**Background**

Oil laboratories find the flash and fire points of lubricants and bitumen in the Cleveland open cup, to ASTM D92. By hand, someone must stand over hot oil and pass a flame across it every few degrees. We make petroleum test instruments in small series and sell them through dealers, who also install and repair them. We need a bench tester that runs the whole test itself.

**Goals**

- Run flash and fire tests to ASTM D92 on samples up to 400 °C.
- Sense the flash automatically; show temperatures and results; take settings from a keypad.
- Cover the cup when a test ends.
- After a power cut, shut off heat and gas, and cover the cup within 10 s, unattended.
- If a drive fails, let the operator clear and cover the cup by hand, without tools.
- Let a dealer reach all drives and electronics with hand tools.

**Constraints**

- Volume: 120 a year.
- Factory cost: at most €2,200, for a list price near €7,500.
- Size: at most 350 mm wide, 700 mm deep and 340 mm high, with cup handle and plugs in place, without cord and hose.
- Mass: at most 16 kg, for one person to lift.
- Supply: 230 V, 1050 W, through an IEC C14 inlet; propane at 50 mbar through 8 mm hose.
- Cup: 63.5 mm bore, 68 mm outside, 33.5 mm deep, filled to 9.5 mm below the rim.
- Test flame: centre at most 2 mm over the rim, on a radius of at least 150 mm, crossing the cup in about 1 s.
- Temperature sensor: 6.4 mm above the cup's floor, halfway to the wall.
- Load: 40 N pressed down anywhere on the cup station must neither bend nor tip the instrument.
- Duty: eight tests a day, up to 30 flame passes each.
- Surroundings: fume hood, oil vapour, occasional spills. Touchable metal is earthed.

## Design

**What the cup dictates**

1. **Three tools share one opening.** Flame, sensor and lid all need the space over a 63.5 mm bore. The flame must pass within 2 mm of a rim that grows upwards by about 0.4 mm when hot, so its height must be adjustable. The sensor must return to the same depth. The lid must move without power.

2. **The cup stands in front of the casing.** A cup on top of the casing would fit the height limit, but would put the heater and any spilled oil over the supply and drives. I hang a 144 mm square stainless tray on two 10 mm square rails instead. The worst load is 40 N at a front corner, where one rail takes 91 %: 36.6 N × 212 mm = 7.8 N m at its front screw. The section there, less a 4 mm hole, has a modulus of 100 mm³, which gives 78 MPa. The tray's weight adds about 11 MPa. Stainless 304 yields at about 205 MPa.

3. **The controls sit behind and above.** Beside the cup, a 266 mm panel and a 144 mm tray would make 410 mm, over the width limit. The head therefore stands on a neck over the rear of the base, with its panel leaning back 16°.

**Three movements over one rim**

4. **Each tool has its own axis on one deck.** The deck is 6 mm aluminium. It carries the bearing blocks, the flame and lid drives and the lift frame, so they are aligned on the bench. The lid opens first, and its switch releases the other two.

5. **The flame arm is a sickle.** Its pivot lies straight behind the cup, 174 mm from the cup's middle. A straight arm from there would need a slot about 60 mm wide right behind the hot cup. A 3 mm stainless sickle curves round the pivot and feeds out through a 34 mm slot to one side. The gas tube lies along its edge.
   - A 12 rpm gearmotor drives through 18:54 teeth: 4 rpm, or 24°/s. The bore spans 20.9°, so the flame crosses it in 0.87 s.
   - Motor and gears could give 0.6 × 3 = 1.8 N m, or 10 N at the jet. A slip clutch set to 0.25 N m limits that to 1.4 N and lets a hand push the arm home. Hose and switches should need about 0.1 N m, to be tested.
   - Only the slim jet and the last 5 mm of its tube dip, by 6°, to the required height. The jet's centre is 1.7 mm over the rim, while the undersides of the strip and the level part of the tube pass at 1.7 mm clearance. The hub slides on its shaft to set this.

6. **The probe rides on a crank.** A leadscrew would pass every switch error into the depth, and would hold the probe in the oil if the motor died. A 28.5 mm crank gives 57 mm of stroke with a dead centre at each end, where 6° of error moves the probe only 0.16 mm. The carriage just rests on the crank pin, so it can be lifted by hand.
   - The motor's 0.6 N m gives 0.6 / 0.0285 = 21 N at mid stroke, against a moving weight of about 4 N (estimate).
   - The carriage sinks by its own weight. With all of it at the probe, 152 mm ahead of the rods and 54 mm to the side of their middle, the upper and lower bushes, 45 mm apart, each carry 3.6 times the weight. At a friction of 0.1 that takes about 70 % of the weight. It still sinks, but dirt could hang it. A switch pressed by the carriage itself therefore feeds the safety relay: no probe in the cup, no heat.

7. **A spring shuts the lid.** A motor would leave it wherever the power failed. A solenoid holds it open through a 32 mm lever, against a spring of 2.1 to 3.3 N. At 0.74 A and 11 ohm it takes 6 W cold and 7.8 W hot, only 0.2 W under its 8 W rating; its temperature is to be measured, and the current lowered if need be. An air dashpot slows the lid.

**Heat, flame and mains side by side**

8. **The cup sits on an earthed plate.** An open 1000 W coil heats fast but is live. A turned stainless hotplate lies 3 mm over all but its outermost turn and the edge of the next, carries the cup's seat and has its own earth wire. A rod limiter against the ceramic opens at 600 °C. A folded guard encloses the terminals, and an aluminium shield stands 8 mm behind the front plate.

9. **Faults and power cuts end the same way.** A trip that needs no firmware opens both heater relays and shuts the gas valve. Capacitors of 0.83 F then run the flame arm home and the probe up before the lid is released. The power board is drawn with its plugs only; this circuit must be laid out on it before release.

**A casing for 120 a year**

10. **No moulds or dies.** A €30,000 tool spread over 600 instruments adds €50 to one part. The casing is laser-cut and folded sheet. The chassis and base cover are 1.5 mm steel. The head's hood and floor are 2.5 mm aluminium: 6.7 kg/m² against 11.8 for the steel, which serves the mass limit. Flame arm and lift use the same gearmotor, both pivots the same block and shaft, and all six switches are alike.

**How the pieces are made**

- Chassis, cover, neck: DC01 steel, laser-cut and bent, zinc plated or powder coated. Nested folds have 0.4 mm a side.
- Front plate, tray, rim: 304, laser-cut and bent, since oil reaches them; plate and rim are then polished.
- Head pieces: 5052, laser-cut, with bends where needed; floor and hood are welded.
- Deck, bearing blocks, carriage: 6061. The deck is cut from plate, then drilled and tapped; the others are milled.
- Flame arm, lid arm, lever: 3 mm 304, laser-cut flat, clocked on their hubs by spring pins.
- Pivot shafts, hubs, jet, chimney, rail spacers: turned 303. Lid and hotplate are turned 304, because they are welded.
- Cup: turned brass, with a mahogany grip on a steel fork.
- Crank and cam: milled brass. Gears: turned and hobbed.
- Rails, post and probe arm: 304 bar and tube, sawn and drilled. Lift frame: S235, laser-cut and bent. Grid and terminal guard: DC01, laser-cut and blackened.
- Bought: gearmotors, clutch, solenoid with dashpot, switches, bushes, heater, limiter, valves, sensors, relays, transformer, keypads and readouts.

**Leads and hoses**

- Electrode and fire-sensor leads run inside the probe arm and post, then loop to a plug on the deck.
- The flame arm's hose joins 31 mm from the pivot, where a 46° sweep moves it only 25 mm.
- Unlike leads on the power board have unlike plugs.

**Assembly and service**

1. Press nuts and standoffs into the sheets.
2. Build the deck with all three drives, and set it in the chassis.
3. Slide the front plate over the flame arm and lift tongue.
4. Fit and wire supply, relays, power board and gas valve.
5. Wire the heater in its open guard, close it with the grid, build the tray and screw its rails under the deck.
6. Fit cup, lid, needle valves and probe arm; set jet, lid and probe heights.
7. Fit head, neck and cover as one unit. Six side screws release it for service, and slack loops let it come off with its wires on.
8. Test earths, gas and trips; run a reference oil.

**Check against the brief**

- Size: met, about 315 × 606 × 305 mm with handle, sensor lead and plugs, against 350 × 700 × 340 mm.
- Mass: estimated at 14 kg; to be weighed.
- Flame radius: met, 174 mm against at least 150 mm.
- Flame height: met as set, 1.7 mm by gauge with the arm midway in the play of its bushes. This play of 0.04 mm can move the jet by 0.04 × 174 / 31 = 0.2 mm either way, to 1.9 mm at most; a jet set to 1.95 mm would reach 2.15 mm and miss the limit. The tip, 0.8 mm in radius, clears the hot rim by at least 1.7 − 0.2 − 0.8 − 0.4 = 0.3 mm. The height over the whole crossing is to be tested.
- Crossing time: 0.87 s over the bore, 0.93 s over the rim's outside; to be tested and trimmed by motor voltage.
- Cup: met as drawn, 63.5 mm bore, 68 mm outside, 33.5 mm deep, filling groove 9.5 mm below the rim.
- Sensor position: met as set, 6.4 mm up and 15.8 mm from the centre; up to 0.16 mm higher if the crank stops 6° off its dead centre.
- 400 °C sample and heating rate: to be tested.
- Flash sensing, display and keypad: electrodes, readouts and keys are drawn, but the processor and display boards still lack their circuits. These must be laid out before release, and their working tested.
- Supply: beside the 1000 W heater, the 50 VA transformer feeds drives and electronics with at most 24 V × 1.6 A = 38 W. That leaves 1050 − 1000 − 38 = 12 W for losses in transformer and rectifier; the total input is to be measured. C14 inlet and 8 mm hose tail are drawn; the flames at 50 mbar are to be tested.
- 40 N on the station: the rails hold, at about 89 MPa; the deck, the floor and the grid under the heater are to be tested. Tipping is 40 N × 238 mm = 9.5 N m about the front feet, against an estimated 14 N m; to be tested.
- Cup covered after a power cut: up to 0.5 s watchdog, 1.9 s sweep, 2.5 s lift and about 2 s lid, 6.9 s in all against 10 s; to be tested.
- Return by hand: the clutch and the lift-off carriage allow it without tools. With a dead lift motor the released probe arm sinks onto the shut lid and may press it onto the rim; to be tested.
- Duty: 60,000 passes a year at 3.83 s is 64 motor hours; life to be tested.
- Earthing: wires reach chassis, cover, neck, deck and hotplate; continuity to be tested. The head and the moving arms have none yet, and must get them before release.
- Oil vapour and spills: the keypads are sealed, but the front plate's slots and the vents are open. Baffles for them are to be worked out.
- Service access: met with hand tools, but the clutch, cam, lid lever and solenoid need the deck taken out, and the lift motor needs the front plate off.
- Cost: not costed; to be priced against €2,200 before release. Folded sheet, repeated units and plain bronze bushes serve it.

Weak spot still open: the mains switch, on the neck behind the hot cup, is the only stop control. A stop button at the front must be added, unless the buyer, still to be asked, finds the switch enough. Three others must go before release; the model still has all three:

- The coil's outermost turn and the edge of the next lie in open grooves beside the hotplate, where spilled oil can reach them. The hotplate must cover the whole coil and shed oil past the ceramic; its size and insulation are to be worked out, and it will heat more slowly.
- Nothing detects a pilot flame that has gone out. A flame sensor at the pilot must shut the gas valve. Its place in the chimney, its lead and amplifier, and a start that lets gas through only until the pilot should burn are to be worked out.
- The lid covers the cup with a 1.5 mm gap and does not seal it, so oil lit at the fire point may burn on. It must settle on the rim at the end of its swing; the drop and the solenoid's extra pull are to be worked out.

design.py (build123d, millimetres) builds the pieces and their assembly, and ends with product, the parts list, where each made piece names the folder of its shop programs. Part 1 of 4:

FILE: design.py
"""Automatic Cleveland open cup flash and fire point tester (ASTM D92)."""

import math

from build123d import *


UP, DOWN, RIGHT, LEFT, REAR, FRONT = (0, 0, 1), (0, 0, -1), (1, 0, 0), (-1, 0, 0), (0, 1, 0), (0, -1, 0)
PITCH = {2: 0.4, 3: 0.5, 4: 0.7}  # metric coarse
CLEAR = {2: 2.4, 3: 3.4, 4: 4.5}  # clearance holes
CLINCH_HOLE = {3: 4.2, 4: 5.4}  # for self-clinching nuts and standoffs
LEAD_IN = 0.5
EDGE_BREAK = 0.3  # on cut edges that a hand meets: turned on, or brushed or tumbled off sheet
FIT = 0.4  # a side, between folded sheets that nest: room for two coats of powder and the brake's scatter
BUSH_PRESS, PIN_PRESS = 0.03, 0.02  # bushes r7 in H7 holes; m6 pins in holes reamed undersize

# Base
WIDTH, DEPTH, BASE_LOW, BASE_TOP = 266, 358, 12, 155
SHEET, COVER_BEND = 1.5, 2
INNER_HALF = WIDTH / 2 - SHEET - FIT
INNER_TOP = BASE_TOP - SHEET - FIT
FLOOR = 15  # underside of the chassis, the height of the feet
FLOOR_TOP = FLOOR + SHEET
CHASSIS_FRONT, CHASSIS_BACK, CHASSIS_SIDE = 6.5, 356, 40
COVER_SCREW_Y, COVER_SCREW_Z = (40, 180, 330), 30
FEET = [(x, y) for x in (-108, 108) for y in (52, 335)]
PLATE_Y, PLATE_T, PLATE_FOOT = 2, 2, 28
PLATE_BACK = PLATE_Y + PLATE_T
PLATE_SCREW = (-112, 20)
VENT, VENT_PITCH = (40, 4), 9
REAR_VENTS, FLOOR_VENTS = (20, 65), (-78, 195)

# Neck and head
NECK_SIZE, NECK_FRONT, HEAD_LOW = (224, 200), 133, 194.5
NECK_Y = NECK_FRONT + NECK_SIZE[1] / 2
NECK_SPACERS = [(x, y) for x in (-95, 95) for y in (180, 315)]
MAINS_WAY, SIGNAL_WAY, WAY_D, WAY_CLEAR = (-68, 205), (45, 205), 20, 30
ROCKER_X, ROCKER_Z, ROCKER_HOLE = -80, 170, (27, 22)
SOCKET_X, SOCKET_Z, SOCKET_D = (21.5, 83.5), 172, 9  # size 0B push-pull sockets, M9 x 0.6
HEAD_H, HEAD_T, HEAD_FRONT, HEAD_LEAN = 110, 2.5, 109, 16
HEAD_TOP = HEAD_LOW + HEAD_H
HEAD_FLOOR_HALF = 106  # the seam is ground flush
HEAD_HALF, HEAD_MIDDLE = WIDTH / 2 - HEAD_T - FIT, HEAD_LOW + HEAD_H / 2
BACK_T, BACK_FLANGE, BACK_VENTS = 2, 45, 98  # long flanges spring out to the hood under 10 N from their screws
BACK_SCREWS = [(CHASSIS_BACK - 36, HEAD_MIDDLE + z) for z in (-30, 30)]
PANEL = Plane((0, 127, HEAD_MIDDLE), x_dir=RIGHT, z_dir=(0, -math.cos(math.radians(HEAD_LEAN)), math.sin(math.radians(HEAD_LEAN))))
FILM_H, FILM_T = 108.5, 0.5
PANEL_H, PANEL_T, PANEL_FLANGE = 100, 2, 45
PANEL_SCREWS = [(v, -36) for v in (-28, 36)]  # up the panel and behind it
KEY, KEY_PITCH, KEY_Y, KEYPAD_X, KEY_COLUMN_X = 17.5, 19.5, -1.5, 62.5, -95.5
KEYPAD_T, KEY_EMBOSS = 0.6, 0.6  # sealed membrane keypads, with each key embossed
KEYPADS = {KEYPAD_X: 4, KEY_COLUMN_X: 1}  # middle: columns of four keys
TAIL_SLOT, TAIL_Y, TAIL_HEADER_Y = (23, 3), KEY_Y - 33, KEY_Y - 18  # the tails pass behind their keypads
WINDOW_AT, WINDOW, WINDOW_LAP = (-36, -1), (42, 52), 2
READOUTS = [((-35, 15), (38, 19), 3), ((-38, -4), (30, 13), 3), ((-25, -19), (15, 10), 2)]  # middle, size, digits
LAMPS = [(x, y) for y in (42, -42) for x in (-57, -36, -15)]

# Boards
BOARD_T, STANDOFF = 1.6, 10
DISPLAY_BOARD, DISPLAY_HOLES = (234, 94), [(x, y) for x in (-111, -73, 15, 111) for y in (-30, 30)]
PROCESSOR_BOARD, PROCESSOR_HOLES = (140, 90), [(x, y) for x in (-65, 65) for y in (-40, 40)]
POWER_BOARD, POWER_AT, POWER_HOLES = (124, 104), (48, 205), [(x, y) for x in (-57, 57) for y in (-47, 47)]
POWER_HEADERS = {
    **{name: (11.5 * k - 46, -46) for k, name in enumerate(("solenoid", "lid open", "sweep home", "sweep far", "sweep motor", "probe down", "lift up", "lift down", "lift motor"))},
    "transformer": (-40, 46), "heater relay": (-2, 46), "safety relay": (19, 46), "gas valve": (40, 46),
}
HEADER_SERIES = {"XH": (2.5, 4.9, 5.8, 7, 10), "PH": (2, 3.9, 4.5, 6, 8)}  # JST: pitch, length beyond the outer poles, width, height bare and with its plug
PLAIN_HEADER = ("XH", 2)  # the switch and sensor inputs
KEYED_HEADERS = {  # series and poles: each other kind of lead has a plug of its own, wired on its two outer poles
    "sweep motor": ("XH", 3), "lift motor": ("XH", 3), "solenoid": ("XH", 4), "transformer": ("XH", 5),
    "probe down": ("PH", 2), "heater relay": ("PH", 3), "safety relay": ("PH", 4), "gas valve": ("PH", 5),
}
PROCESSOR_HEADERS = {"Pt100": (62, -24), "flash socket": (62, -9), "electrodes": (62, 6), "fire probe": (62, 21)}
POWER_RIBBON, PROCESSOR_RIBBONS, DISPLAY_RIBBON = (SIGNAL_WAY[0] - POWER_AT[0], 0), [(36, -37), (-20, -37)], (2, 0)

# Supply
TRANSFORMER_AT, TRANSFORMER_HOLES = (-55, 290), (64, 44)
SINK_AT, SINK, SINK_FOOT, SINK_FINS, SINK_FIN, SINK_DECK, SINK_HOLES = FLOOR_VENTS, (50, 70, 30), 12, 6, 3, 5, (62, 50)
SSR_HOLES = 47.5  # standard panel relay
RELAY_AT, RELAY_HOLES = (30, 285), 60
STRIP_AT, STRIP_HOLES, STRIP_POLES, STRIP_WAYS = (-116, 268), 36, (-6, 6), (-5.5, 0, 5.5)
GAS_COLLAR, GAS_FLATS, GAS_RELIEF = (13, 1.3), 10.2, 2  # the collar's flats key the inlet in the wall
EARTH_AT, COVER_EARTH, NECK_EARTH, WALL_PLUG_X = (-5, 335), (-85, 245), (-30, 205), -380
INLET_AT, INLET_HOLE, INLET_SCREWS = (-92, 112), (28.5, 32), 40  # IEC 60320 C14
GAS_AT, GAS_THREAD, GAS_PITCH, GAS_LENGTH, GAS_FLANGE, GAS_BARB, GAS_BORE = (95, 90), 10, 1, 15, (18, 4), (8, 18), 4

# Cup station
CUP_X, CUP_Y, CUP_LOW = 17, -114, 62
CUP_D, CUP_BORE, CUP_DEPTH, CUP_FLOOR, CUP_CORNER, FILL_LINE = 68, 63.5, 33.5, 3, 4, 9.5  # ASTM D92
CUP_EDGE = EDGE_BREAK  # on foot, flange and rim; less than the seat's depth, so that the seat's wall meets the cup's
FLANGE_D, FLANGE_T, FLANGE_DROP = 98, 3, 6
CUP_H = CUP_FLOOR + CUP_DEPTH
FLANGE_TOP = CUP_H - FLANGE_DROP
FLANGE_LOW = FLANGE_TOP - FLANGE_T
RIM = CUP_LOW + CUP_H
HANDLE_TURN, HANDLE_DROOP = 210, 11
FORK_T, FORK_SCREW_R, FORK_SPREAD, FORK_JOIN, FORK_KNEE, PRONG = 3, 42, 17, 96, 99, 4.5
TANG = (6, 52)
GRIP_START, GRIP_L, GRIP_D, GRIP_EDGE, GRIP_HOLE = 6, 92, (21, 25), 1.5, (6.6, 48)
GRIP_PIN, GRIP_PIN_AT = (2, 16), (10.5, 25)  # from underneath, through the tang
TRAY, TRAY_T, TRAY_LOW, TRAY_TOP, RIM_LIP, RIM_OPENING, TRAY_OPENING = 144, 1, 27, 57, 12, 114, 118
TRAY_BOX = TRAY - 2 * (TRAY_T + FIT)
GRID, GRID_T, GRID_PITCH, GRID_BAR, GRID_CELLS = 137, 1.5, 11.6, 1.6, 10
GRID_TOP = TRAY_LOW + TRAY_T + GRID_T
PILLARS, PILLAR_D = [(-64.5, 64.5), (64.5, 64.5), (-12, -64.5)], 6
PILLAR_L = TRAY_TOP - TRAY_T - GRID_TOP
BEAD_FOOT, BEAD_H, BEAD_D = (9, 5), 13, 4  # ASTM D92 flame comparison bead
HEATER_D, HEATER_RIM, SEAT = 96, 7, (70, 0.8)  # ASTM D92 cup seat
HEATER_BODY, HEATER_SPACER, HEATER_THREAD = 78, 18, 5
HOTPLATE, HOTPLATE_STUD, WELD_BUSH = (73, 2.3), 25, (6, 8)  # the earthed plate that carries the seat, its M4 stud
STUD_FLANGE, FLANGE_RECESS = (5.5, 1.4), (7.5, 2.5)  # ISO 13918 PT M4 at its highest, and the room for it and its weld in the ceramic
HOTPLATE_LOW = CUP_LOW + SEAT[1] - HOTPLATE[1]
TRACK, COIL, HEATER_STEP = (4.2, 6), (3.6, 3), 1  # the live coil lies 3 under the hotplate and 4.5 under the cup
DISC_SPRING = (8, 4.2, 1)  # takes up what steel grows more than ceramic
HEATER_LOW = GRID_TOP + HEATER_SPACER
HEATER_H = HOTPLATE_LOW - HEATER_LOW
HEATER_SCREWS = [(i * 2.5 * GRID_PITCH, j * 1.5 * GRID_PITCH) for i in (-1, 1) for j in (-1, 1)]
COIL_R, COIL_LAND = [41.5 - 6 * k for k in range(6)], -72
CUTOUT_AT, CUTOUT_HEAD, CUTOUT_SCREWS, CUTOUT_ROD, CUTOUT_SLOT = (8, 46), (24, 10, 11), 16, (4, 64), (62, 5)
TERMINAL_AT, TERMINAL, TERMINAL_HOLES, TERMINAL_POLES = (7, -48), (14, 22, 14), 12, (-7, 0, 7)
TERMINAL_CLAMPS = [(x, y) for x in (-3.5, 3.5) for y in TERMINAL_POLES]
HEATER_TERMINALS = [(-8, -30), (8, -30)]
GUARD, GUARD_T, GUARD_Y, GUARD_CLEAR = (46, 114, 17.5), 1, -4, 12  # keeps fingers off the live terminals
GUARD_SCREWS = [(-16, 18), (16, 18)]
HEATER_LEAD, LEAD_HOLE = (-30, 38), 10
RAIL, RAIL_GAP, RAIL_FRONT, RAIL_BACK = 10, 10, -157, 56
RAIL_X = [CUP_X + side * (TRAY / 2 + RAIL_GAP + RAIL / 2) for side in (-1, 1)]
RAIL_SCREW_Y = (26, 48)
SPACER_Y, SPACER_Z, SPACER_D, RAIL_COUNTERBORE = (-140, -56), 50.5, 8, (6, 4)
PILOT_AT, PILOT_RUN, PILOT_TOP, PILOT_END, PILOT_HOLE = (-72, -89), 38, 86, 20, 8  # the hole passes the hose with its clip on
HOSE_D, HOSE_LAP, HOSE_CLIP, BARB_D, BARB_L, BARB_SOCKET = 5, 8, (6.2, 4), 3.5, 9, (5, 6)
CHIMNEY_D, CHIMNEY_WALL, CHIMNEY_STEM, CHIMNEY_H, CHIMNEY_ROOM = 14, 1, (6, 11.5), 38.5, 22
TUBE_D, TUBE_WALL = 3, 0.5
VALVE_X, VALVE_Z, VALVE_THREAD = (-111, -81.5), 137, 8
VALVE_PLATE, VALVE_PLATE_AT, VALVE_PLATE_T = (62, 35), (-92, 133), 1
KNOB_D, KNOB_L, KNOB_EDGE, KNOB_Y, STEM_D, KNOB_BORE_L, KNOB_SCREW_Z = 12, 11, 1.5, -5, 4, 7.5, 3.5

# Drive deck
DECK_T, DECK_SPACER, DECK_HALF, DECK_FRONT, DECK_BACK = 6, 40, 129, 5, 135
DECK_LOW = FLOOR_TOP + DECK_SPACER
DECK_TOP = DECK_LOW + DECK_T
DECK_SPACERS = [(-48, 20), (120, 20), (-118, 125), (118, 125)]
DECK_EARTH, CONNECTOR_AT, CONNECTOR, CONNECTOR_SCREWS = (113, 68), (112, 103), (14, 20, 12), 28
RAIL_Z = DECK_LOW - RAIL / 2
BLOCK, BLOCK_END, BLOCK_SCREWS, BLOCK_COUNTERBORE = (40, 18, 27), 9, (13, 25), (8, 2.5)
BUSH_BORE, BUSH_D, BUSH_L, BUSH_FLANGE = 6, 10, 8, (14, 2)  # ISO 2795 flanged bush
SHAFT_D, SHAFT_LOW, SHAFT_L, SHAFT_FLAT, FLAT_L = 5.96, 24, 78, 2.5, (32, 8.5)
HUB_D, HUB_SCREWS, HUB_SET_Z, DOWEL = 18, 6, 4, (2, 8)
SHAFT_CLIP, HUB_LIFT = (11, 5, 0.7), 0.8  # each shaft hangs on a DIN 6799 clip; the hub slides on its flat to set the height of jet or lid over the cup
CLIP_LOW = DECK_TOP + BLOCK[2] + BUSH_FLANGE[1]
HUB_LOW = CLIP_LOW + SHAFT_CLIP[2] + HUB_LIFT
GEARBOX_D, GEARBOX_OFFSET, GEARBOX_PCD, GEARBOX_BOSS, GEARBOX_SHAFT = 37, 7, 31, (12, 6), 21
GEARBOX_SCREWS = [(-GEARBOX_OFFSET + GEARBOX_PCD / 2 * math.cos(math.radians(a)), GEARBOX_PCD / 2 * math.sin(math.radians(a))) for a in (60, 120, 240, 300)]
SWITCH, SWITCH_HOLES, SWITCH_TOUCH, SWITCH_PRESS = (20, 10, 6.4), [(-4.75, -2.5), (4.75, -2.5)], (14, 5.6), 0.7
SWITCH_TABS = {"COM": -8, "NO": 0, "NC": 8}  # the common tab is at the lever's hinge
SWITCH_PLAY, SWITCH_PLATE = 5, (7, 3)  # the screws float in holes this wide, to set the tripping point by 1.5 either way
SHIELD_X, SHIELD_TOP, SHIELD_GAP, SHIELD_FOOT = (-38, 48), 148, WELD_BUSH[1], 26
SHIELD_SCREWS, SHIELD_SCREW_Y, SHIELD_SCREW_Z = (-26, 36), 22, 136

# Flame sweep
SWEEP_AT, SWEEP_RANGE = (CUP_X, 60), 46
SWEEP_SLOT_X, SWEEP_SLOT, SWEEP_T, SWEEP_W = -80, (34, 7.5), 3, 7  # the gas tube lies along the strip's edge, and makes it 10 wide
SWEEP_Z = RIM + 1.7  # underside of strip and tube; the rim rises 0.4 when hot
TUBE_Z = SWEEP_Z + TUBE_D / 2
SWEEP_HUB_H = SWEEP_Z - HUB_LOW
JET_AT, JET_HEADING, SWEEP_REACH, SWEEP_TAPER = (-73, -89), 95, 24, 12  # the strip ends SWEEP_REACH behind the jet
SICKLE_R, SICKLE_END, SPOKE_W, TUBE_BEND = 113.5, 155, 14, 8
TUBE_RISER, TUBE_TAIL = 30, 7  # the tube turns up this near the pivot, where its hose hardly moves
JET_TIP, JET_ORIFICE, JET_L = 1.6, 0.8, 9  # ASTM D92
JET_DIP, JET_NOSE = 6, 5  # the tube's nose dips, so that only the slim jet comes near the rim: its centre is 1.7 over it, which leaves 0.3 for play in the bushes
JET_Z = TUBE_Z - (JET_L + JET_NOSE) * math.sin(math.radians(JET_DIP)) - TUBE_BEND * (1 - math.cos(math.radians(JET_DIP)))  # ASTM D92: at most 2 over the rim
JET_SPIGOT, JET_BORE = (1.95, 3), (1.1, 8)
MODULE, WHEEL_TEETH, PINION_TEETH, BACKLASH = 1, 54, 18, 0.12
WHEEL_FACE, WHEEL_BORE, PINION_FACE, PINION_HUB = 6, 16, 7, (15, 7.5)
CLUTCH_HUB, CLUTCH_NUT, CLUTCH_HOUSING, CLUTCH_SLEEVE = (16, 6), (24, 2.5), (26, 9), 10  # the slip clutch between wheel and shaft
WHEEL_SCREWS, CLUTCH_THREAD = 10.5, 7.5  # radius of the three M2 screws into the clutch's housing, and depth of their threads
CLUTCH_SHOULDER, CLUTCH_SLIP = 18, 0.25  # where the wheel stops on it; N m, against 0.1 that hose and switches ask
PINION_AT = (SWEEP_AT[0], SWEEP_AT[1] + MODULE * (WHEEL_TEETH + PINION_TEETH) / 2)
CAM_T, CAM_HUB, CAM_STEM, CAM_R, CAM_HEAD, CAM_CORNER = 6, 16, 6, 27, 8, 3.5
CAM_LOW = DECK_LOW - 0.5 - CAM_T
CAM_ENDS = (180 - SWEEP_RANGE / 2, 180 + SWEEP_RANGE / 2)  # where its head presses the home switch and the far switch
SWEEP_FLAT = CAM_ENDS[0] + 90  # the way that the shaft's flats face
STOP_R, STOP_PIN, STOP_OVER = 16, (4, 12), 0.7  # the cam meets a pin 0.7 degrees past each end, before a switch's lever bottoms
STOP_SPREAD = SWEEP_RANGE / 2 + STOP_OVER + math.degrees(math.asin((CAM_STEM + STOP_PIN[0]) / 2 / STOP_R))

# Lid
LID_AT, LID_RANGE = (-119, 15), 23
LID_D, LID_SKIRT, LID_WALL, LID_GAP = 75, 68, 1.5, 1.5
LID_ARM_W, LID_ARM_T, LID_ARM_Z, LID_ELBOW = 10, 3, 104.5, -46
LID_H = LID_ARM_Z + LID_ARM_T - RIM - LID_GAP
LID_HUB_H = LID_ARM_Z - HUB_LOW
LID_SLOT_X, LID_SLOT = -116, (19, 5.5)
LEVER_R, LEVER_L, LEVER_SLOT = 32, 42, (33.3, 8.5, 3.2)
SOLENOID, SOLENOID_Y, SOLENOID_SCREWS, PLUNGER_D = (30, 50, 28), 65, (10, 40), 10
SOLENOID_X, SOLENOID_Z = LID_AT[0] + LEVER_R, DECK_LOW - SOLENOID[2] / 2
SOLENOID_TABS = [(-12.5, -10.5), (12.5, -10.5)]
DASHPOT, PISTON, PLUNGER_PIN = (24, 25), (20, 3), (3, 18)  # the pin stands up to press the lid's switch
LEVER_LOW = SOLENOID_Z - LID_ARM_T / 2
PLUNGER_STROKE = round(LEVER_R * math.tan(math.radians(LID_RANGE)), 1)
CLIP_Y, CLIP_T, BUFFER = 26, 1, (9, 4.1, 5)
SPRING_D, SPRING_WIRE, SPRING_COILS, SPRING_FREE = 11.8, 0.7, 20, 61  # 0.089 N/mm: 2.1 N with the lid shut, 3.3 N with it open
SPRING_L = SOLENOID_Y - CLIP_Y - CLIP_T

# Probe lift
ARM, ARM_WALL, ARM_CORNER, ARM_X, ARM_TOP, ARM_FRONT, CAP_T, CAP_PLUG = 16, 2, 2.5, 86, 182, -160, 1.5, 5
ARM_Z = ARM_TOP - ARM / 2
CAP_SCREW = 3  # from the arm's end
COVER_NOTCH = (ARM + 5, PLATE_Y)  # the post passes the cover's edge with 2 mm to spare behind and 2.5 beside
POST_Y, POST_LOW, POST_SCREWS, POST_WIRE = -8, 96, (106, 124), (135.5, 6)
POST_ACCESS, POST_SLOT = 7.5, (6.5, 4.5)  # the slots set the probe's depth by 1 either way
CATCH, CATCH_AT = (5, 6), (83, -83)  # holds the lid off the lowered electrodes if the solenoid lets go
STROKE, CRANK_AT = 57, (88, 82)
CRANK_R = STROKE / 2
CRANK_W, CRANK_T, CRANK_Y, CRANK_PIN = 14, 9, 36, (6, 22)
TONGUE, TONGUE_Z, LIFT_SLOT = 8, (97, 131), (10, 37, 142)
CARRIAGE_X, CARRIAGE_Y, CARRIAGE_Z = (51.5, 96.5), (7, 35), (78, 131)
LEDGE_DEPTH, LEDGE_END = 5, 94  # the ledge rests on the crank pin, and its end stops the pin 6 degrees past either dead centre
LEDGE_Z = CRANK_AT[1] + CRANK_R + CRANK_PIN[0] / 2
STRIKER_X, STRIKER_Z = 55, 96  # a step beside the crank pin's way presses the probe-down switch in the last 0.7 mm of the stroke
ROD_X, ROD_Y, ROD_D, ROD_BUSH = (60, 88), 22, 7.96, (8, 11, 8)
FRAME_T, FRAME_X, FRAME_Y, FRAME_TOP, FRAME_SCREWS, FRAME_THREAD = 3, (52, 97), (13, 57), 137, (70, 78), 8
EAR_X, EAR_Y, EAR_TOP, EAR_RELIEF = (29, 49), (27.5, 48), 37, 1.5  # bent up beside the frame's foot, for that switch
ROD_L = FRAME_TOP - FLOOR_TOP - 2 * FRAME_T
PROBE_X, PROBE_Y, PROBE_D, PROBE_BEND, PROBE_TAIL = 20, -129.5, 5, 14, 122
PROBE_TIP = CUP_LOW + CUP_FLOOR + 6.4 + STROKE  # ASTM D92: 6.4 over the cup's floor when lowered
FOOT_L, FOOT_T, FOOT_SCREWS, SLEEVE_X, SLEEVE_D, SADDLE = 26, 2, 8.5, (54, 102), 8, (8, 1)
PROBE_Z = ARM_TOP + FOOT_T + SLEEVE_D / 2
RING_AT, RING_Z, RING_R, RING_BAND, RING_T = (19, -112), 163, 27, 2.5, 1.5
FRONT_CHORD, REAR_CHORD, REAR_TURN = 7.5, 10, 15
STEM_X, STEM_Y, STEM_WIRE, STEM_BEND, LUG_D = 45, (-121, -96), 2.5, 4, 6
FIRE_Y, FIRE_X, FIRE_TIP = -145, 55, 161
FEED_D, FEED_PITCH, FEED_L = 6, 0.75, 3
ZIGZAG_WIRE, ZIGZAG_H, ZIGZAG_PITCH, ZIGZAG_TEETH, ZIGZAG_BEND, ZIGZAG_X = 1.2, 14, 14.5, 3, 1.8, -3.5


def facing(point, way):
    """A place whose z axis points that way."""
    return Location(Plane(point, z_dir=way))


def polar(radius, angle, centre=(0, 0)):
    return (centre[0] + radius * math.cos(math.radians(angle)), centre[1] + radius * math.sin(math.radians(angle)))


def grid(centre, spacing):
    """The four corners of a hole pattern."""
    return [(centre[0] + i * spacing[0] / 2, centre[1] + j * spacing[1] / 2) for i in (-1, 1) for j in (-1, 1)]


def on(place, points, z=0):
    """Points of a piece, in the frame that it is placed in."""
    return [tuple((place * Pos(x, y, z)).position) for x, y in points]


def level(points, z):
    return [(x, y, z) for x, y in points]


def block(x, y, z, mode=Mode.ADD):
    """A box between three pairs of coordinates."""
    with Locations((min(x), min(y), min(z))):
        Box(abs(x[1] - x[0]), abs(y[1] - y[0]), abs(z[1] - z[0]), align=Align.MIN, mode=mode)


def pegs(d, length, points, way=UP, mode=Mode.ADD):
    """Cylinders that start at the points and run that way."""
    with Locations(*[facing(p, way) for p in points]):
        Cylinder(d / 2, length, align=(Align.CENTER, Align.CENTER, Align.MIN), mode=mode)


def holes(d, depth, points, way=DOWN):
    pegs(d, depth, points, way, Mode.SUBTRACT)


def drilled(d, depth, points, way=DOWN):
    """Blind holes that end in the point of a 118 degree drill."""
    holes(d, depth, points, way)
    with Locations(*[facing(Vector(p) + Vector(way) * depth, way) for p in points]):
        Cone(d / 2, 0, 0.3 * d, align=(Align.CENTER, Align.CENTER, Align.MIN), mode=Mode.SUBTRACT)


def tapped(size, depth, points, way=DOWN):
    """Blind threads, drilled three pitches deeper."""
    drilled(size - PITCH[size], depth + 3 * PITCH[size], points, way)
    holes(size, depth, points, way)


def lead_ins(d, points, way=DOWN, size=LEAD_IN):
    with Locations(*[facing(p, way) for p in points]):
        Cone(d / 2 + size, d / 2, size, align=(Align.CENTER, Align.CENTER, Align.MIN), mode=Mode.SUBTRACT)


def half_section(points, corners=()):
    """Sketch of a turned piece from (radius, z) points; corners are (point, radius)."""
    with BuildSketch(Plane.XZ) as sketch:
        Polygon(*points, align=None)
        for point, radius in corners:
            fillet(sketch.vertices().sort_by_distance((*point, 0))[0], radius)
    return sketch.sketch


def folded(plane, points, t, r):
    """Section of a bent sheet: the points follow its outer face and turn left, r is the inner radius."""
    path = [Vector(p) for p in points]
    normals = [Vector(0, 0, 1).cross((b - a).normalized()) for a, b in zip(path, path[1:])]
    inner = [p + (m + n) * (t / (1 + m.dot(n))) for p, m, n in zip(path, normals[:1] + normals, normals + normals[-1:])]
    with BuildSketch(plane) as sketch:
        with BuildLine():
            FilletPolyline(*path, radius=r + t)
            FilletPolyline(*inner, radius=r)
            Line(path[0], inner[0])
            Line(path[-1], inner[-1])
        make_face()
    return sketch.sketch


def across(y):
    """The x-z plane at y."""
    return Plane.XZ.offset(-y)


def pan(length, width, height, t):
    """A four-sided folded pan on z = 0, with relieved corners; the long walls lap the ends."""
    x, y, bend = length / 2, width / 2, 2 * t
    extrude(folded(across(bend - y), [(-x, height), (-x, 0), (x, 0), (x, height)], t, t), width - 2 * bend, dir=REAR)
    extrude(folded(Plane.YZ.offset(bend - x), [(-y, height), (-y, 0), (y, 0), (y, height)], t, t), length - 2 * bend, dir=RIGHT)
    for side in (-1, 1):
        block((-x, x), (side * y, side * (y - t)), (bend, height))
        block((side * x, side * (x - t)), (t + 0.2 - y, y - t - 0.2), (bend, height))


def wire_path(start, heading, toward, moves):
    """Centre line of a bent wire: a move is a length, or (angle, radius), negative away from toward; a third number first turns toward about the wire."""
    point, way = Vector(start), Vector(heading).normalized()
    axis = Axis((0, 0, 0), way.cross(Vector(toward)))
    with BuildLine() as line:
        for move in moves:
            if isinstance(move, tuple):
                angle, radius, *twist = move
                axis = Axis((0, 0, 0), axis.direction.rotate(Axis((0, 0, 0), way), sum(twist)))
                end = point + way.rotate(axis, angle / 2) * (2 * radius * math.sin(math.radians(abs(angle) / 2)))
                TangentArc(point, end, tangent=way)
                point, way = end, way.rotate(axis, angle)
            else:
                Line(point, point + way * move)
                point += way * move
    return line.wire()


def wire_section(path, d, wall=None):
    with BuildSketch(Plane(path[0], z_dir=path[1])) as sketch:
        Circle(d / 2)
        if wall:
            Circle(d / 2 - wall, mode=Mode.SUBTRACT)
    return sketch.sketch


def gear_section(teeth):
    """Involute spur gear, 20 degrees, with a tooth on +x."""
    pitch, pressure = MODULE * teeth / 2, math.radians(20)
    base, root, tip = pitch * math.cos(pressure), pitch - 1.25 * MODULE, pitch + MODULE
    involute = lambda r: math.tan(math.acos(base / r)) - math.acos(base / r)
    half = lambda r: math.degrees((math.pi * MODULE / 2 - BACKLASH) / (2 * pitch) + involute(pitch) - involute(max(r, base)))
    start, step = max(base, root), 360 / teeth
    with BuildSketch() as sketch:
        with BuildLine():
            for middle in (k * step for k in range(teeth)):
                for side in (-1, 1):
                    ThreePointArc(*[polar(r, middle + side * half(r)) for r in (start, (start + tip) / 2, tip)])
                    if root < base:
                        Line(*[polar(r, middle + side * half(r)) for r in (root, base)])
                Line(polar(tip, middle - half(tip)), polar(tip, middle + half(tip)))
                Line(polar(root, middle + half(root)), polar(root, middle + step - half(root)))
        make_face()
    return sketch.sketch


def square_tube(plane):
    with BuildSketch(plane) as sketch:
        RectangleRounded(ARM, ARM, ARM_CORNER)
        RectangleRounded(ARM - 2 * ARM_WALL, ARM - 2 * ARM_WALL, ARM_CORNER - ARM_WALL, mode=Mode.SUBTRACT)
    return sketch.sketch


def sickle_moves():
    """The gas tube in plan: from the jet straight back, a kink to the left, round the pivot, and in along the spoke."""
    kink_r, link, way = 10, 6, Vector(polar(1, JET_HEADING))
    rel = Vector(JET_AT) - Vector(SWEEP_AT)
    side = way.cross(rel).Z  # how far the straight passes left of the pivot
    turn = math.acos((side + kink_r) / math.hypot(SICKLE_R + kink_r, link)) - math.atan2(link, SICKLE_R + kink_r)
    straight = -rel.dot(way) - math.sqrt((SICKLE_R + kink_r) ** 2 + link**2 - (side + kink_r) ** 2)
    reach = math.hypot(SICKLE_R - TUBE_BEND, link)  # from the pivot to the middle of the corner
    early = math.asin(((SPOKE_W + TUBE_D) / 2 + TUBE_BEND) / reach)
    kink, corner, spoke = round(math.degrees(turn), 1), round(90 + math.degrees(early + math.asin(link / reach)), 1), round(reach * math.cos(early), 1)
    return [round(straight, 1), (kink, kink_r), link, (round(SICKLE_END - 180 + corner - JET_HEADING - kink, 1), SICKLE_R), link, (-corner, TUBE_BEND), spoke]


def jet_tube_moves():
    """The dipped nose, the way along the arm's edge, and the riser for the hose."""
    straight, kink, *middle, spoke = sickle_moves()
    nose = (JET_L + JET_NOSE) * math.cos(math.radians(JET_DIP)) + TUBE_BEND * math.sin(math.radians(JET_DIP))
    return [JET_NOSE, (JET_DIP, TUBE_BEND), straight - nose, (*kink, 90), *middle, spoke - TUBE_RISER - TUBE_BEND, (90, TUBE_BEND, 90), TUBE_TAIL]


def zigzag_moves():
    """Saw teeth that stand on the front electrode: up, over, slanting down, round and up again."""
    span, rise = ZIGZAG_PITCH - 2 * ZIGZAG_BEND, ZIGZAG_H - 2 * ZIGZAG_BEND
    slant = math.sqrt(span**2 + rise**2 - 4 * ZIGZAG_BEND**2)
    turn = round(math.degrees(math.atan2(span, -rise) + math.atan2(2 * ZIGZAG_BEND, slant)), 1)
    tooth = [(turn, ZIGZAG_BEND), round(slant, 2), (-turn, ZIGZAG_BEND), rise]
    return [rise + ZIGZAG_BEND] + (tooth * ZIGZAG_TEETH)[:-1] + [3]


# Bent wires and tubes: start, heading, side of the first bend, moves
JET_TUBE = ((0, 0, 0), (*polar(math.cos(math.radians(JET_DIP)), JET_HEADING), math.sin(math.radians(JET_DIP))), (*polar(math.sin(math.radians(JET_DIP)), JET_HEADING), -math.cos(math.radians(JET_DIP))), jet_tube_moves())
PILOT_TUBE = ((0, 0, 0), FRONT, UP, [PILOT_END - PILOT_AT[1] - 7, (90, 7), PILOT_TOP - PILOT_RUN - 7])
STEM = ((0, 0, 0), LEFT, DOWN, [ARM_X - STEM_X - STEM_BEND, (90, STEM_BEND), ARM_Z - RING_Z - STEM_BEND])
ZIGZAG = ((0, 0, 0), UP, RIGHT, zigzag_moves())
FIRE_PROBE = ((0, 0, 0), LEFT, DOWN, [ARM_X - FIRE_X - STEM_BEND, (90, STEM_BEND), ARM_Z - FIRE_TIP - STEM_BEND])
PROBE = ((0, 0, 0), UP, RIGHT, [PROBE_Z - PROBE_TIP - PROBE_BEND, (90, PROBE_BEND), PROBE_TAIL - PROBE_X - PROBE_BEND - 8])

# Places of the bought units whose holes the made pieces repeat
SWEEP_MOTOR = Location(Plane((*PINION_AT, DECK_TOP), x_dir=FRONT, z_dir=DOWN))
LIFT_MOTOR = Location(Plane((CRANK_AT[0], FRAME_Y[1], CRANK_AT[1]), x_dir=RIGHT, z_dir=FRONT))
BLOCKS = [Location((*SWEEP_AT, DECK_TOP), (0, 0, -90)), Location((*LID_AT, DECK_TOP), (0, 0, 90))]
WEB_Y = FRAME_Y[1] - FRAME_T
LIFT_TOUCH = CRANK_R + CRANK_PIN[0] / 2 + SWITCH_TOUCH[1]
LIFT_SWITCH_X = LEDGE_END - CRANK_PIN[0] / 2 - SWITCH_TOUCH[0] - 1  # the levers stay pressed as far as the crank's stop
SWITCHES = [  # sweep home, sweep far, crank up, crank down, lid open, probe down
    *[Location(Plane((*SWEEP_AT, DECK_LOW - SWITCH[2] / 2), x_dir=(*polar(-1, end), 0), z_dir=way)) * Pos(-CAM_R - SWITCH_TOUCH[0], -CAM_HEAD / 2 - SWITCH_TOUCH[1]) for end, way in zip(CAM_ENDS, (DOWN, UP))],
    Location(Plane((LIFT_SWITCH_X, WEB_Y - SWITCH[2] / 2, CRANK_AT[1] + LIFT_TOUCH), x_dir=RIGHT, z_dir=REAR)),
    Location(Plane((LIFT_SWITCH_X, WEB_Y - SWITCH[2] / 2, CRANK_AT[1] - LIFT_TOUCH), x_dir=RIGHT, z_dir=FRONT)),
    Location(Plane((SOLENOID_X - SWITCH_TOUCH[0], LID_AT[1] + PLUNGER_STROKE + PLUNGER_PIN[0] / 2 + SWITCH_TOUCH[1], DECK_LOW - SWITCH[2] / 2), x_dir=RIGHT, z_dir=DOWN)),
    Location(Plane((sum(EAR_X) / 2, EAR_Y[0] + FRAME_T + SWITCH[2] / 2, STRIKER_Z - STROKE - SWITCH_TOUCH[1]), x_dir=RIGHT, z_dir=FRONT)),
]
DECK_SWITCH_HOLES = [(x, y) for place in SWITCHES[:2] + SWITCHES[4:5] for x, y, z in on(place, SWITCH_HOLES)]
FRAME_SWITCH_HOLES = [(x, z) for place in SWITCHES[2:4] for x, y, z in on(place, SWITCH_HOLES)]
EAR_SWITCH_HOLES = [(x, z) for x, y, z in on(SWITCHES[5], SWITCH_HOLES)]
BLOCK_HOLES = [(x, y) for place in BLOCKS for x, y, z in on(place, [(u, 0) for u in BLOCK_SCREWS])]
RAIL_HOLES = [(x, y) for x in RAIL_X for y in RAIL_SCREW_Y]
SOLENOID_HOLES = [(SOLENOID_X, SOLENOID_Y + y) for y in SOLENOID_SCREWS]
SHIELD_HOLES = [(x, SHIELD_SCREW_Y) for x in SHIELD_SCREWS]
STOP_HOLES = [polar(STOP_R, 180 + side * STOP_SPREAD, SWEEP_AT) for side in (-1, 1)]
SWEEP_MOTOR_HOLES = [(x, y) for x, y, z in on(SWEEP_MOTOR, GEARBOX_SCREWS)]
WHEEL_HOLES = [polar(WHEEL_SCREWS, 60 + 120 * k) for k in range(3)]
HUB_HOLES, HUB_DOWELS = [polar(HUB_SCREWS, a) for a in (270, 90)], [polar(HUB_SCREWS, a) for a in (225, 45)]
SWEEP_ARM_HOLES, SWEEP_ARM_DOWELS = ([(x, y) for x, y, z in on(Rot(0, 0, SWEEP_FLAT), points)] for points in (HUB_HOLES, HUB_DOWELS))
CONNECTOR_HOLES = [(CONNECTOR_AT[0], CONNECTOR_AT[1] + side * CONNECTOR_SCREWS / 2) for side in (-1, 1)]
CRANK_KEY = (CRANK_AT[0], CRANK_Y + CRANK_T / 2)  # under the crank's set screw
ROD_HOLES = [(x, ROD_Y) for x in ROD_X]
FRAME_HOLES, FRAME_SINK = [(x, WEB_Y, DECK_LOW + DECK_T / 2) for x in FRAME_SCREWS], 6.8  # countersunk under the crank pin's path
FORK_HOLES = [polar(FORK_SCREW_R, side * FORK_SPREAD) for side in (-1, 1)]
SINK_SCREWS = grid(SINK_AT, SINK_HOLES)
UNIT_HOLES = grid(TRANSFORMER_AT, TRANSFORMER_HOLES) + [(RELAY_AT[0] + side * RELAY_HOLES / 2, RELAY_AT[1]) for side in (-1, 1)]
STRIP_SCREWS = [(STRIP_AT[0], STRIP_AT[1] + side * STRIP_HOLES / 2) for side in (-1, 1)]
POWER_POSTS = [(POWER_AT[0] + x, POWER_AT[1] + y) for x, y in POWER_HOLES]
PROCESSOR_POSTS = [(x, CHASSIS_BACK, HEAD_MIDDLE + z) for x, z in PROCESSOR_HOLES]
CUTOUT_HOLES = [(CUTOUT_AT[0] + side * CUTOUT_SCREWS / 2, CUTOUT_AT[1]) for side in (-1, 1)]
TERMINAL_SCREWS = [(TERMINAL_AT[0], TERMINAL_AT[1] + side * TERMINAL_HOLES / 2) for side in (-1, 1)]
INLET_HOLES = [(INLET_AT[0] + side * INLET_SCREWS / 2, INLET_AT[1]) for side in (-1, 1)]
HOOD_HOLES = [tuple(PANEL.from_local_coords((0, v, w)))[1:] for v, w in PANEL_SCREWS]


# Casing


def make_chassis():
    bend, wall = 2 * SHEET, CHASSIS_BACK - SHEET
    with BuildPart() as part:
        sides = [(-INNER_HALF, CHASSIS_SIDE), (-INNER_HALF, FLOOR), (INNER_HALF, FLOOR), (INNER_HALF, CHASSIS_SIDE)]
        extrude(folded(across(CHASSIS_FRONT), sides, SHEET, SHEET), CHASSIS_BACK - bend - CHASSIS_FRONT, dir=REAR)
        back = [(CHASSIS_FRONT, FLOOR), (CHASSIS_BACK, FLOOR), (CHASSIS_BACK, CHASSIS_SIDE)]
        extrude(folded(Plane.YZ.offset(bend - INNER_HALF), back, SHEET, SHEET), 2 * (INNER_HALF - bend), dir=RIGHT)
        with BuildSketch(across(CHASSIS_BACK)) as rear:
            with Locations((0, FLOOR + bend)):
                Rectangle(2 * INNER_HALF, INNER_TOP - FLOOR - bend, align=(Align.CENTER, Align.MIN))
            fillet(rear.vertices().group_by(Axis.Y)[-1], COVER_BEND)
        extrude(amount=SHEET)
        with BuildSketch(across(CHASSIS_BACK)):
            with Locations(INLET_AT):
                RectangleRounded(*INLET_HOLE, 2)
            with Locations(REAR_VENTS), GridLocations(VENT[0] + 8, VENT_PITCH, 2, 7):
                SlotOverall(*VENT)
        extrude(amount=SHEET, mode=Mode.SUBTRACT)
        with BuildSketch(Plane.XY.offset(FLOOR)):
            with Locations(FLOOR_VENTS), GridLocations(0, VENT_PITCH, 1, 7):
                SlotOverall(*VENT)
        extrude(amount=SHEET, mode=Mode.SUBTRACT)
        holes(CLEAR[3], SHEET, [(x, wall, z) for x, z in INLET_HOLES], REAR)
        with BuildSketch(across(CHASSIS_BACK)):
            with Locations(GAS_AT):
                Circle(GAS_COLLAR[0] / 2 + 0.15)
                Rectangle(GAS_FLATS + 0.2, GAS_FLANGE[0], mode=Mode.INTERSECT)
        extrude(amount=SHEET, mode=Mode.SUBTRACT)
        holes(CLINCH_HOLE[3], WIDTH, [(-WIDTH / 2, y, COVER_SCREW_Z) for y in COVER_SCREW_Y], RIGHT)
        holes(CLINCH_HOLE[4], SHEET, level(FEET + UNIT_HOLES + SINK_SCREWS + [PLATE_SCREW], FLOOR_TOP))
        holes(CLINCH_HOLE[3], SHEET, level(POWER_POSTS + STRIP_SCREWS, FLOOR_TOP))
        holes(CLEAR[4], SHEET, level(DECK_SPACERS + ROD_HOLES, FLOOR_TOP))
        holes(4, SHEET, level([EARTH_AT], FLOOR_TOP))
        holes(6, SHEET, level([*SWEEP_MOTOR_HOLES, *DECK_SWITCH_HOLES, CRANK_KEY], FLOOR_TOP))  # a driver reaches the screws of sweep motor, switches and crank
    return part.part


def make_base_cover():
    half = WIDTH / 2
    with BuildPart() as part:
        extrude(folded(across(0), [(half, BASE_LOW), (half, BASE_TOP), (-half, BASE_TOP), (-half, BASE_LOW)], SHEET, COVER_BEND), DEPTH, dir=REAR)
        holes(CLEAR[3], WIDTH, [(-half, y, COVER_SCREW_Z) for y in COVER_SCREW_Y], RIGHT)
        holes(CLEAR[4], SHEET, level(NECK_SPACERS, BASE_TOP))
        holes(WAY_D, SHEET, level([MAINS_WAY, SIGNAL_WAY], BASE_TOP))
        holes(4, SHEET, level([COVER_EARTH], BASE_TOP))
        with BuildSketch(Plane.XY.offset(BASE_TOP)):
            with Locations((ARM_X, 0)):
                RectangleRounded(COVER_NOTCH[0], 2 * COVER_NOTCH[1], 1)
        extrude(amount=-SHEET, mode=Mode.SUBTRACT)
    return part.part


def make_front_plate():
    low = FLOOR - PLATE_T
    with BuildPart() as part:
        extrude(folded(Plane.YZ.offset(-INNER_HALF), [(PLATE_Y, INNER_TOP), (PLATE_Y, low), (PLATE_FOOT, low)], PLATE_T, PLATE_T), 2 * INNER_HALF, dir=RIGHT)
        fillet(part.edges().filter_by(Axis.Y).group_by(Axis.Z)[-1], COVER_BEND)
        with BuildSketch(across(PLATE_BACK)):
            with Locations((SWEEP_SLOT_X, TUBE_Z)):
                RectangleRounded(*SWEEP_SLOT, 2)
            with Locations((LID_SLOT_X, LID_ARM_Z + LID_ARM_T / 2)):
                RectangleRounded(*LID_SLOT, 0.5)
            with Locations((ARM_X, (LIFT_SLOT[1] + LIFT_SLOT[2]) / 2)):
                RectangleRounded(LIFT_SLOT[0], LIFT_SLOT[2] - LIFT_SLOT[1], 1)
            with Locations([(x, RAIL_Z) for x in RAIL_X]):
                Rectangle(RAIL + 1.2, RAIL + 1.2)
            with Locations([(x, VALVE_Z) for x in VALVE_X]):
                Circle(VALVE_THREAD / 2 + 0.15)
            with Locations(HEATER_LEAD):
                Circle(LEAD_HOLE / 2)
            with Locations((PILOT_AT[0], PILOT_RUN)):
                Circle(PILOT_HOLE / 2)
        extrude(amount=PLATE_T, mode=Mode.SUBTRACT)
        holes(CLEAR[4], PLATE_T, level(DECK_SPACERS[:2] + ROD_HOLES + [PLATE_SCREW], FLOOR))
    return part.part


def make_valve_plate():
    with BuildPart() as part:
        with BuildSketch():
            RectangleRounded(*VALVE_PLATE, 1.5)
            with Locations([(x - VALVE_PLATE_AT[0], VALVE_Z - VALVE_PLATE_AT[1]) for x in VALVE_X]):
                Circle(VALVE_THREAD / 2 + 0.15, mode=Mode.SUBTRACT)
        extrude(amount=VALVE_PLATE_T)
    return part.part


def make_neck():
    """Drawn as it is folded, open side up; it is turned over about y."""
    front = -NECK_SIZE[1] / 2
    with BuildPart() as part:
        pan(*NECK_SIZE, HEAD_LOW - BASE_TOP, SHEET)
        with BuildSketch(across(front + SHEET)):
            with Locations((-ROCKER_X, HEAD_LOW - ROCKER_Z)):
                Rectangle(*ROCKER_HOLE)
            with Locations([(-x, HEAD_LOW - SOCKET_Z) for x in SOCKET_X]):
                Circle(SOCKET_D / 2 + 0.1)
        extrude(amount=SHEET, mode=Mode.SUBTRACT)
        holes(CLEAR[4], SHEET, [(-x, y - NECK_Y, SHEET) for x, y in NECK_SPACERS])
        holes(WAY_CLEAR, SHEET, [(-SIGNAL_WAY[0], SIGNAL_WAY[1] - NECK_Y, SHEET)])
        holes(4, SHEET, [(-NECK_EARTH[0], NECK_EARTH[1] - NECK_Y, SHEET)])
    return part.part


def make_head_hood():
    half, low, high = WIDTH / 2, HEAD_LOW + 2 * HEAD_T, HEAD_TOP - 2 * HEAD_T
    brow = HEAD_FRONT + (high - low) * math.tan(math.radians(HEAD_LEAN))
    with BuildPart() as part:
        wrap = [(HEAD_FLOOR_HALF, HEAD_LOW), (half, HEAD_LOW), (half, HEAD_TOP), (-half, HEAD_TOP), (-half, HEAD_LOW), (-HEAD_FLOOR_HALF, HEAD_LOW)]
        extrude(folded(across(HEAD_FRONT), wrap, HEAD_T, HEAD_T), DEPTH - HEAD_FRONT, dir=REAR)
        with BuildSketch(Plane.YZ):
            Polygon((HEAD_FRONT, low), (brow, high), (brow, HEAD_TOP), (HEAD_FRONT, HEAD_TOP), align=None)
        extrude(amount=half, both=True, mode=Mode.SUBTRACT)
        holes(CLEAR[3], WIDTH, [(-half, y, z) for y, z in HOOD_HOLES + BACK_SCREWS], RIGHT)
    return part.part


def make_head_floor():
    with BuildPart() as part:
        block((-HEAD_FLOOR_HALF, HEAD_FLOOR_HALF), (HEAD_FRONT, DEPTH), (0, HEAD_T))
        holes(CLINCH_HOLE[4], HEAD_T, level(NECK_SPACERS, HEAD_T))
        holes(WAY_D, HEAD_T, level([SIGNAL_WAY], HEAD_T))
    return part.part


def make_head_back():
    """Comes out with the processor board on it."""
    flange, high = CHASSIS_BACK - BACK_FLANGE, HEAD_H - 2 * HEAD_T - 0.6
    with BuildPart() as part:
        extrude(folded(Plane.XY.offset(HEAD_MIDDLE - high / 2), [(HEAD_HALF, flange), (HEAD_HALF, CHASSIS_BACK), (-HEAD_HALF, CHASSIS_BACK), (-HEAD_HALF, flange)], BACK_T, BACK_T), high, dir=UP)
        with BuildSketch(across(CHASSIS_BACK)):
            with Locations(grid((0, HEAD_MIDDLE), (2 * HEAD_HALF, high))):
                Rectangle(6 * BACK_T, high - PANEL_H)  # notches for the hood's corners
        extrude(amount=BACK_FLANGE, mode=Mode.SUBTRACT)
        with BuildSketch(across(CHASSIS_BACK)):
            with Locations((0, HEAD_MIDDLE)), GridLocations(2 * BACK_VENTS, VENT_PITCH, 2, 7):
                SlotOverall(*VENT)
        extrude(amount=BACK_T, mode=Mode.SUBTRACT)
        holes(CLINCH_HOLE[3], BACK_T, PROCESSOR_POSTS, FRONT)
        holes(CLINCH_HOLE[3], WIDTH, [(-WIDTH / 2, y, z) for y, z in BACK_SCREWS], RIGHT)
    return part.part

def make_panel_plate():
    back, knee = -PANEL_FLANGE, -FILM_T - 2 * PANEL_T
    with BuildPart() as part:
        extrude(folded(across(-PANEL_H / 2), [(HEAD_HALF, back), (HEAD_HALF, -FILM_T), (-HEAD_HALF, -FILM_T), (-HEAD_HALF, back)], PANEL_T, PANEL_T), PANEL_H, dir=REAR)
        with BuildSketch(Plane.YZ):  # the flanges clear the head's floor
            Polygon((-PANEL_H / 2, knee), (-PANEL_H / 2, back), (13 - PANEL_H / 2, back), align=None)
        extrude(amount=HEAD_HALF, both=True, mode=Mode.SUBTRACT)
        with BuildSketch():
            with Locations([(x, TAIL_Y) for x in KEYPADS]):
                SlotOverall(*TAIL_SLOT)
            with Locations(WINDOW_AT):
                RectangleRounded(WINDOW[0] + 2 * WINDOW_LAP + 0.4, WINDOW[1] + 2 * WINDOW_LAP + 0.4, 2)
            with Locations(LAMPS):
                Circle(2.5)
            with Locations(DISPLAY_HOLES):
                Circle(CLINCH_HOLE[3] / 2)
        extrude(amount=knee, mode=Mode.SUBTRACT)
        holes(CLINCH_HOLE[3], WIDTH, [(-WIDTH / 2, v, w) for v, w in PANEL_SCREWS], RIGHT)
    return part.part


def make_panel_film():
    """Printed on its back; the window and the keypads seal its openings."""
    with BuildPart() as part:
        with BuildSketch():
            RectangleRounded(2 * HEAD_HALF, FILM_H, HEAD_T)
            for x, columns in KEYPADS.items():
                with Locations((x, TAIL_Y)):
                    SlotOverall(min(TAIL_SLOT[0], columns * KEY_PITCH - 4), TAIL_SLOT[1], mode=Mode.SUBTRACT)
            with Locations(WINDOW_AT):
                RectangleRounded(*WINDOW, 1, mode=Mode.SUBTRACT)
        extrude(amount=FILM_T)
    return part.part


def make_window():
    with BuildPart() as part:
        with BuildSketch():
            RectangleRounded(WINDOW[0] + 2 * WINDOW_LAP, WINDOW[1] + 2 * WINDOW_LAP, 2)
        extrude(amount=PANEL_T)
    return part.part


def bare_board(size, mounts):
    with BuildPart() as part:
        with BuildSketch():
            Rectangle(*size)
            with Locations(mounts):
                Circle(1.6, mode=Mode.SUBTRACT)
        extrude(amount=BOARD_T)
    return part.part


def make_display_board():
    return bare_board(DISPLAY_BOARD, DISPLAY_HOLES)


def make_processor_board():
    return bare_board(PROCESSOR_BOARD, PROCESSOR_HOLES)


def make_power_board():
    return bare_board(POWER_BOARD, POWER_HOLES)


def sink_outline():
    """Extruded section: a deck on fins, the outer two with feet."""
    fin, deck = SINK_FIN, SINK_DECK
    half, high, step = SINK[0] / 2, SINK[2], (SINK[0] - fin) / (SINK_FINS - 1)
    gaps = [p for k in range(SINK_FINS - 1) for a, b in [(fin - half + k * step, -half + (k + 1) * step)] for p in ((a, fin * (k > 0)), (a, high - deck), (b, high - deck), (b, fin * (k < SINK_FINS - 2)))]
    foot = half + SINK_FOOT
    return [(-foot, 0), *gaps, (foot, 0), (foot, fin), (half, fin), (half, high), (-half, high), (-half, fin), (-foot, fin)]


def make_heat_sink():
    with BuildPart() as part:
        with BuildSketch(Plane.XZ):
            Polygon(*sink_outline(), align=None)
        extrude(amount=SINK[1] / 2, both=True)
        holes(CLEAR[4], SINK_FIN, level(grid((0, 0), SINK_HOLES), 0), UP)
        holes(4, SINK_DECK, [(0, side * SSR_HOLES / 2, SINK[2]) for side in (-1, 1)])
    return part.part


# Drive deck


DECK_HOLES = {  # diameter: places
    CLEAR[3]: SWEEP_MOTOR_HOLES,
    CLEAR[4]: RAIL_HOLES + SOLENOID_HOLES,  # the solenoid's M3 screws float, to set the open lid between post and catch
    SWITCH_PLAY: DECK_SWITCH_HOLES,
    BUSH_FLANGE[0] + 0.1: [SWEEP_AT, LID_AT],
    GEARBOX_BOSS[0] + 0.1: [PINION_AT],
}
DECK_THREADS = {3: SHIELD_HOLES + CONNECTOR_HOLES, 4: DECK_SPACERS + BLOCK_HOLES + [DECK_EARTH]}


def make_deck():
    with BuildPart() as part:
        with BuildSketch() as plan:
            with Locations((0, DECK_FRONT)):
                Rectangle(2 * DECK_HALF, DECK_BACK - DECK_FRONT, align=(Align.CENTER, Align.MIN))
            with Locations((FRAME_X[0] - 2, 0)):  # the lift stands in this notch
                Rectangle(FRAME_X[1] - FRAME_X[0] + 3.5, FRAME_Y[1], align=Align.MIN, mode=Mode.SUBTRACT)
            fillet(plan.vertices(), 1)
        extrude(amount=DECK_T)
        for d, places in [*DECK_HOLES.items(), *DECK_THREADS.items(), (STOP_PIN[0] - PIN_PRESS, STOP_HOLES)]:
            holes(d, DECK_T, level(places, DECK_T))
        tapped(3, FRAME_THREAD, [(x, FRAME_Y[1], DECK_T / 2) for x in FRAME_SCREWS], REAR)
    return part.part


def make_heat_shield():
    y = PLATE_BACK + SHIELD_GAP
    with BuildPart() as part:
        extrude(folded(Plane.YZ.offset(SHIELD_X[0]), [(y, SHIELD_TOP), (y, DECK_TOP), (SHIELD_FOOT, DECK_TOP)], SHEET, SHEET), SHIELD_X[1] - SHIELD_X[0], dir=RIGHT)
        holes(CLEAR[3], SHEET, level(SHIELD_HOLES, DECK_TOP), UP)
        holes(CLEAR[3], SHEET, [(x, y, SHIELD_SCREW_Z) for x in SHIELD_SCREWS], REAR)
    return part.part


def make_bearing_block():
    length, width, high = BLOCK
    with BuildPart() as part:
        block((-BLOCK_END, length - BLOCK_END), (-width / 2, width / 2), (0, high))
        holes(BUSH_D, high, [(0, 0, high)])
        lead_ins(BUSH_D, [(0, 0, high)])
        lead_ins(BUSH_D, [(0, 0, 0)], UP)
        holes(CLEAR[4], high, [(x, 0, high) for x in BLOCK_SCREWS])
        holes(*BLOCK_COUNTERBORE, [(x, 0, high) for x in BLOCK_SCREWS])
    return part.part


def rod_profile(d, length):
    """A round bar with both ends chamfered."""
    return [(0, 0), (d / 2 - LEAD_IN, 0), (d / 2, LEAD_IN), (d / 2, length - LEAD_IN), (d / 2 - LEAD_IN, length), (0, length)]


CLIP_GROOVE = (CLIP_LOW - SHAFT_LOW - 0.05, SHAFT_CLIP[2] + 0.05)  # its lower side and its width


def make_pivot_shaft():
    with BuildPart() as part:
        revolve(half_section(rod_profile(SHAFT_D, SHAFT_L)), Axis.Z)
        holes(BUSH_BORE, CLIP_GROOVE[1], [(0, 0, CLIP_GROOVE[0])], UP)
        pegs(SHAFT_CLIP[1], CLIP_GROOVE[1], [(0, 0, CLIP_GROOVE[0])])
        for z in ((0, FLAT_L[0]), (SHAFT_L - FLAT_L[1], SHAFT_L)):
            block((SHAFT_FLAT, SHAFT_D), (-SHAFT_D, SHAFT_D), z, Mode.SUBTRACT)
    return part.part


def shaft_bore(length, set_z, radius):
    """Reamed bore for the pivot or motor shaft, with its M3 set screw on +x."""
    holes(BUSH_BORE, length, [(0, 0, length)])
    lead_ins(BUSH_BORE, [(0, 0, length)], size=0.3)
    lead_ins(BUSH_BORE, [(0, 0, 0)], UP, 0.3)
    holes(3, radius, [(0, 0, set_z)], RIGHT)


def hub(height):
    with BuildPart() as part:
        revolve(half_section(rod_profile(HUB_D, height)), Axis.Z)
        shaft_bore(height, HUB_SET_Z, HUB_D / 2)
        holes(3, height, level(HUB_HOLES, height))
        holes(DOWEL[0], height, level(HUB_DOWELS, height))
    return part.part


def make_sweep_hub():
    return hub(SWEEP_HUB_H)


def make_lid_hub():
    return hub(LID_HUB_H)


def make_wheel():
    """Centred on the boss of the slip clutch, chamfer first, and screwed to its housing."""
    with BuildPart() as part:
        extrude(gear_section(WHEEL_TEETH), WHEEL_FACE, dir=UP)
        holes(WHEEL_BORE, WHEEL_FACE, [(0, 0, WHEEL_FACE)])
        lead_ins(WHEEL_BORE, [(0, 0, 0)], UP)
        holes(CLEAR[2], WHEEL_FACE, level(WHEEL_HOLES, WHEEL_FACE))
    return part.part


def make_pinion():
    boss, long = PINION_HUB
    with BuildPart() as part:
        extrude(gear_section(PINION_TEETH), PINION_FACE, dir=UP)
        pegs(boss, long, [(0, 0, PINION_FACE)])
        chamfer(part.edges().group_by(Axis.Z)[-1], LEAD_IN)
        shaft_bore(PINION_FACE + long, PINION_FACE + long / 2, boss / 2)
    return part.part


def cam_outline():
    """A flag: its head presses the switches, its stem meets the stop pins."""
    with BuildSketch() as plan:
        Circle(CAM_HUB / 2)
        Rectangle(CAM_STEM, CAM_R, align=(Align.CENTER, Align.MAX))
        with Locations((0, -CAM_R)):
            Circle(CAM_HEAD / 2)
        fillet([v for v in plan.vertices() if abs(abs(v.X) - CAM_STEM / 2) < 0.01], CAM_CORNER)
    return plan.sketch


def make_cam():
    with BuildPart() as part:
        extrude(cam_outline(), CAM_T)
        shaft_bore(CAM_T, CAM_T / 2, CAM_HUB / 2)
    return part.part


SWITCH_PITCH = math.dist(*SWITCH_HOLES)
PLATE_THREADS = [(side * SWITCH_PITCH / 2, 0, SWITCH_PLATE[1]) for side in (-1, 1)]


def make_switch_plate():
    with BuildPart() as part:
        with BuildSketch():
            SlotCenterToCenter(SWITCH_PITCH, SWITCH_PLATE[0])
        extrude(amount=SWITCH_PLATE[1])
        holes(2, SWITCH_PLATE[1], PLATE_THREADS)
    return part.part


# Flame sweep and gas


def arm_holes(thick, screws=HUB_HOLES, dowels=HUB_DOWELS):
    """Two dowels place and clock an arm on its hub, and two screws hold it."""
    holes(CLEAR[3], thick, level(screws, thick))
    holes(DOWEL[0], thick, level(dowels, thick))
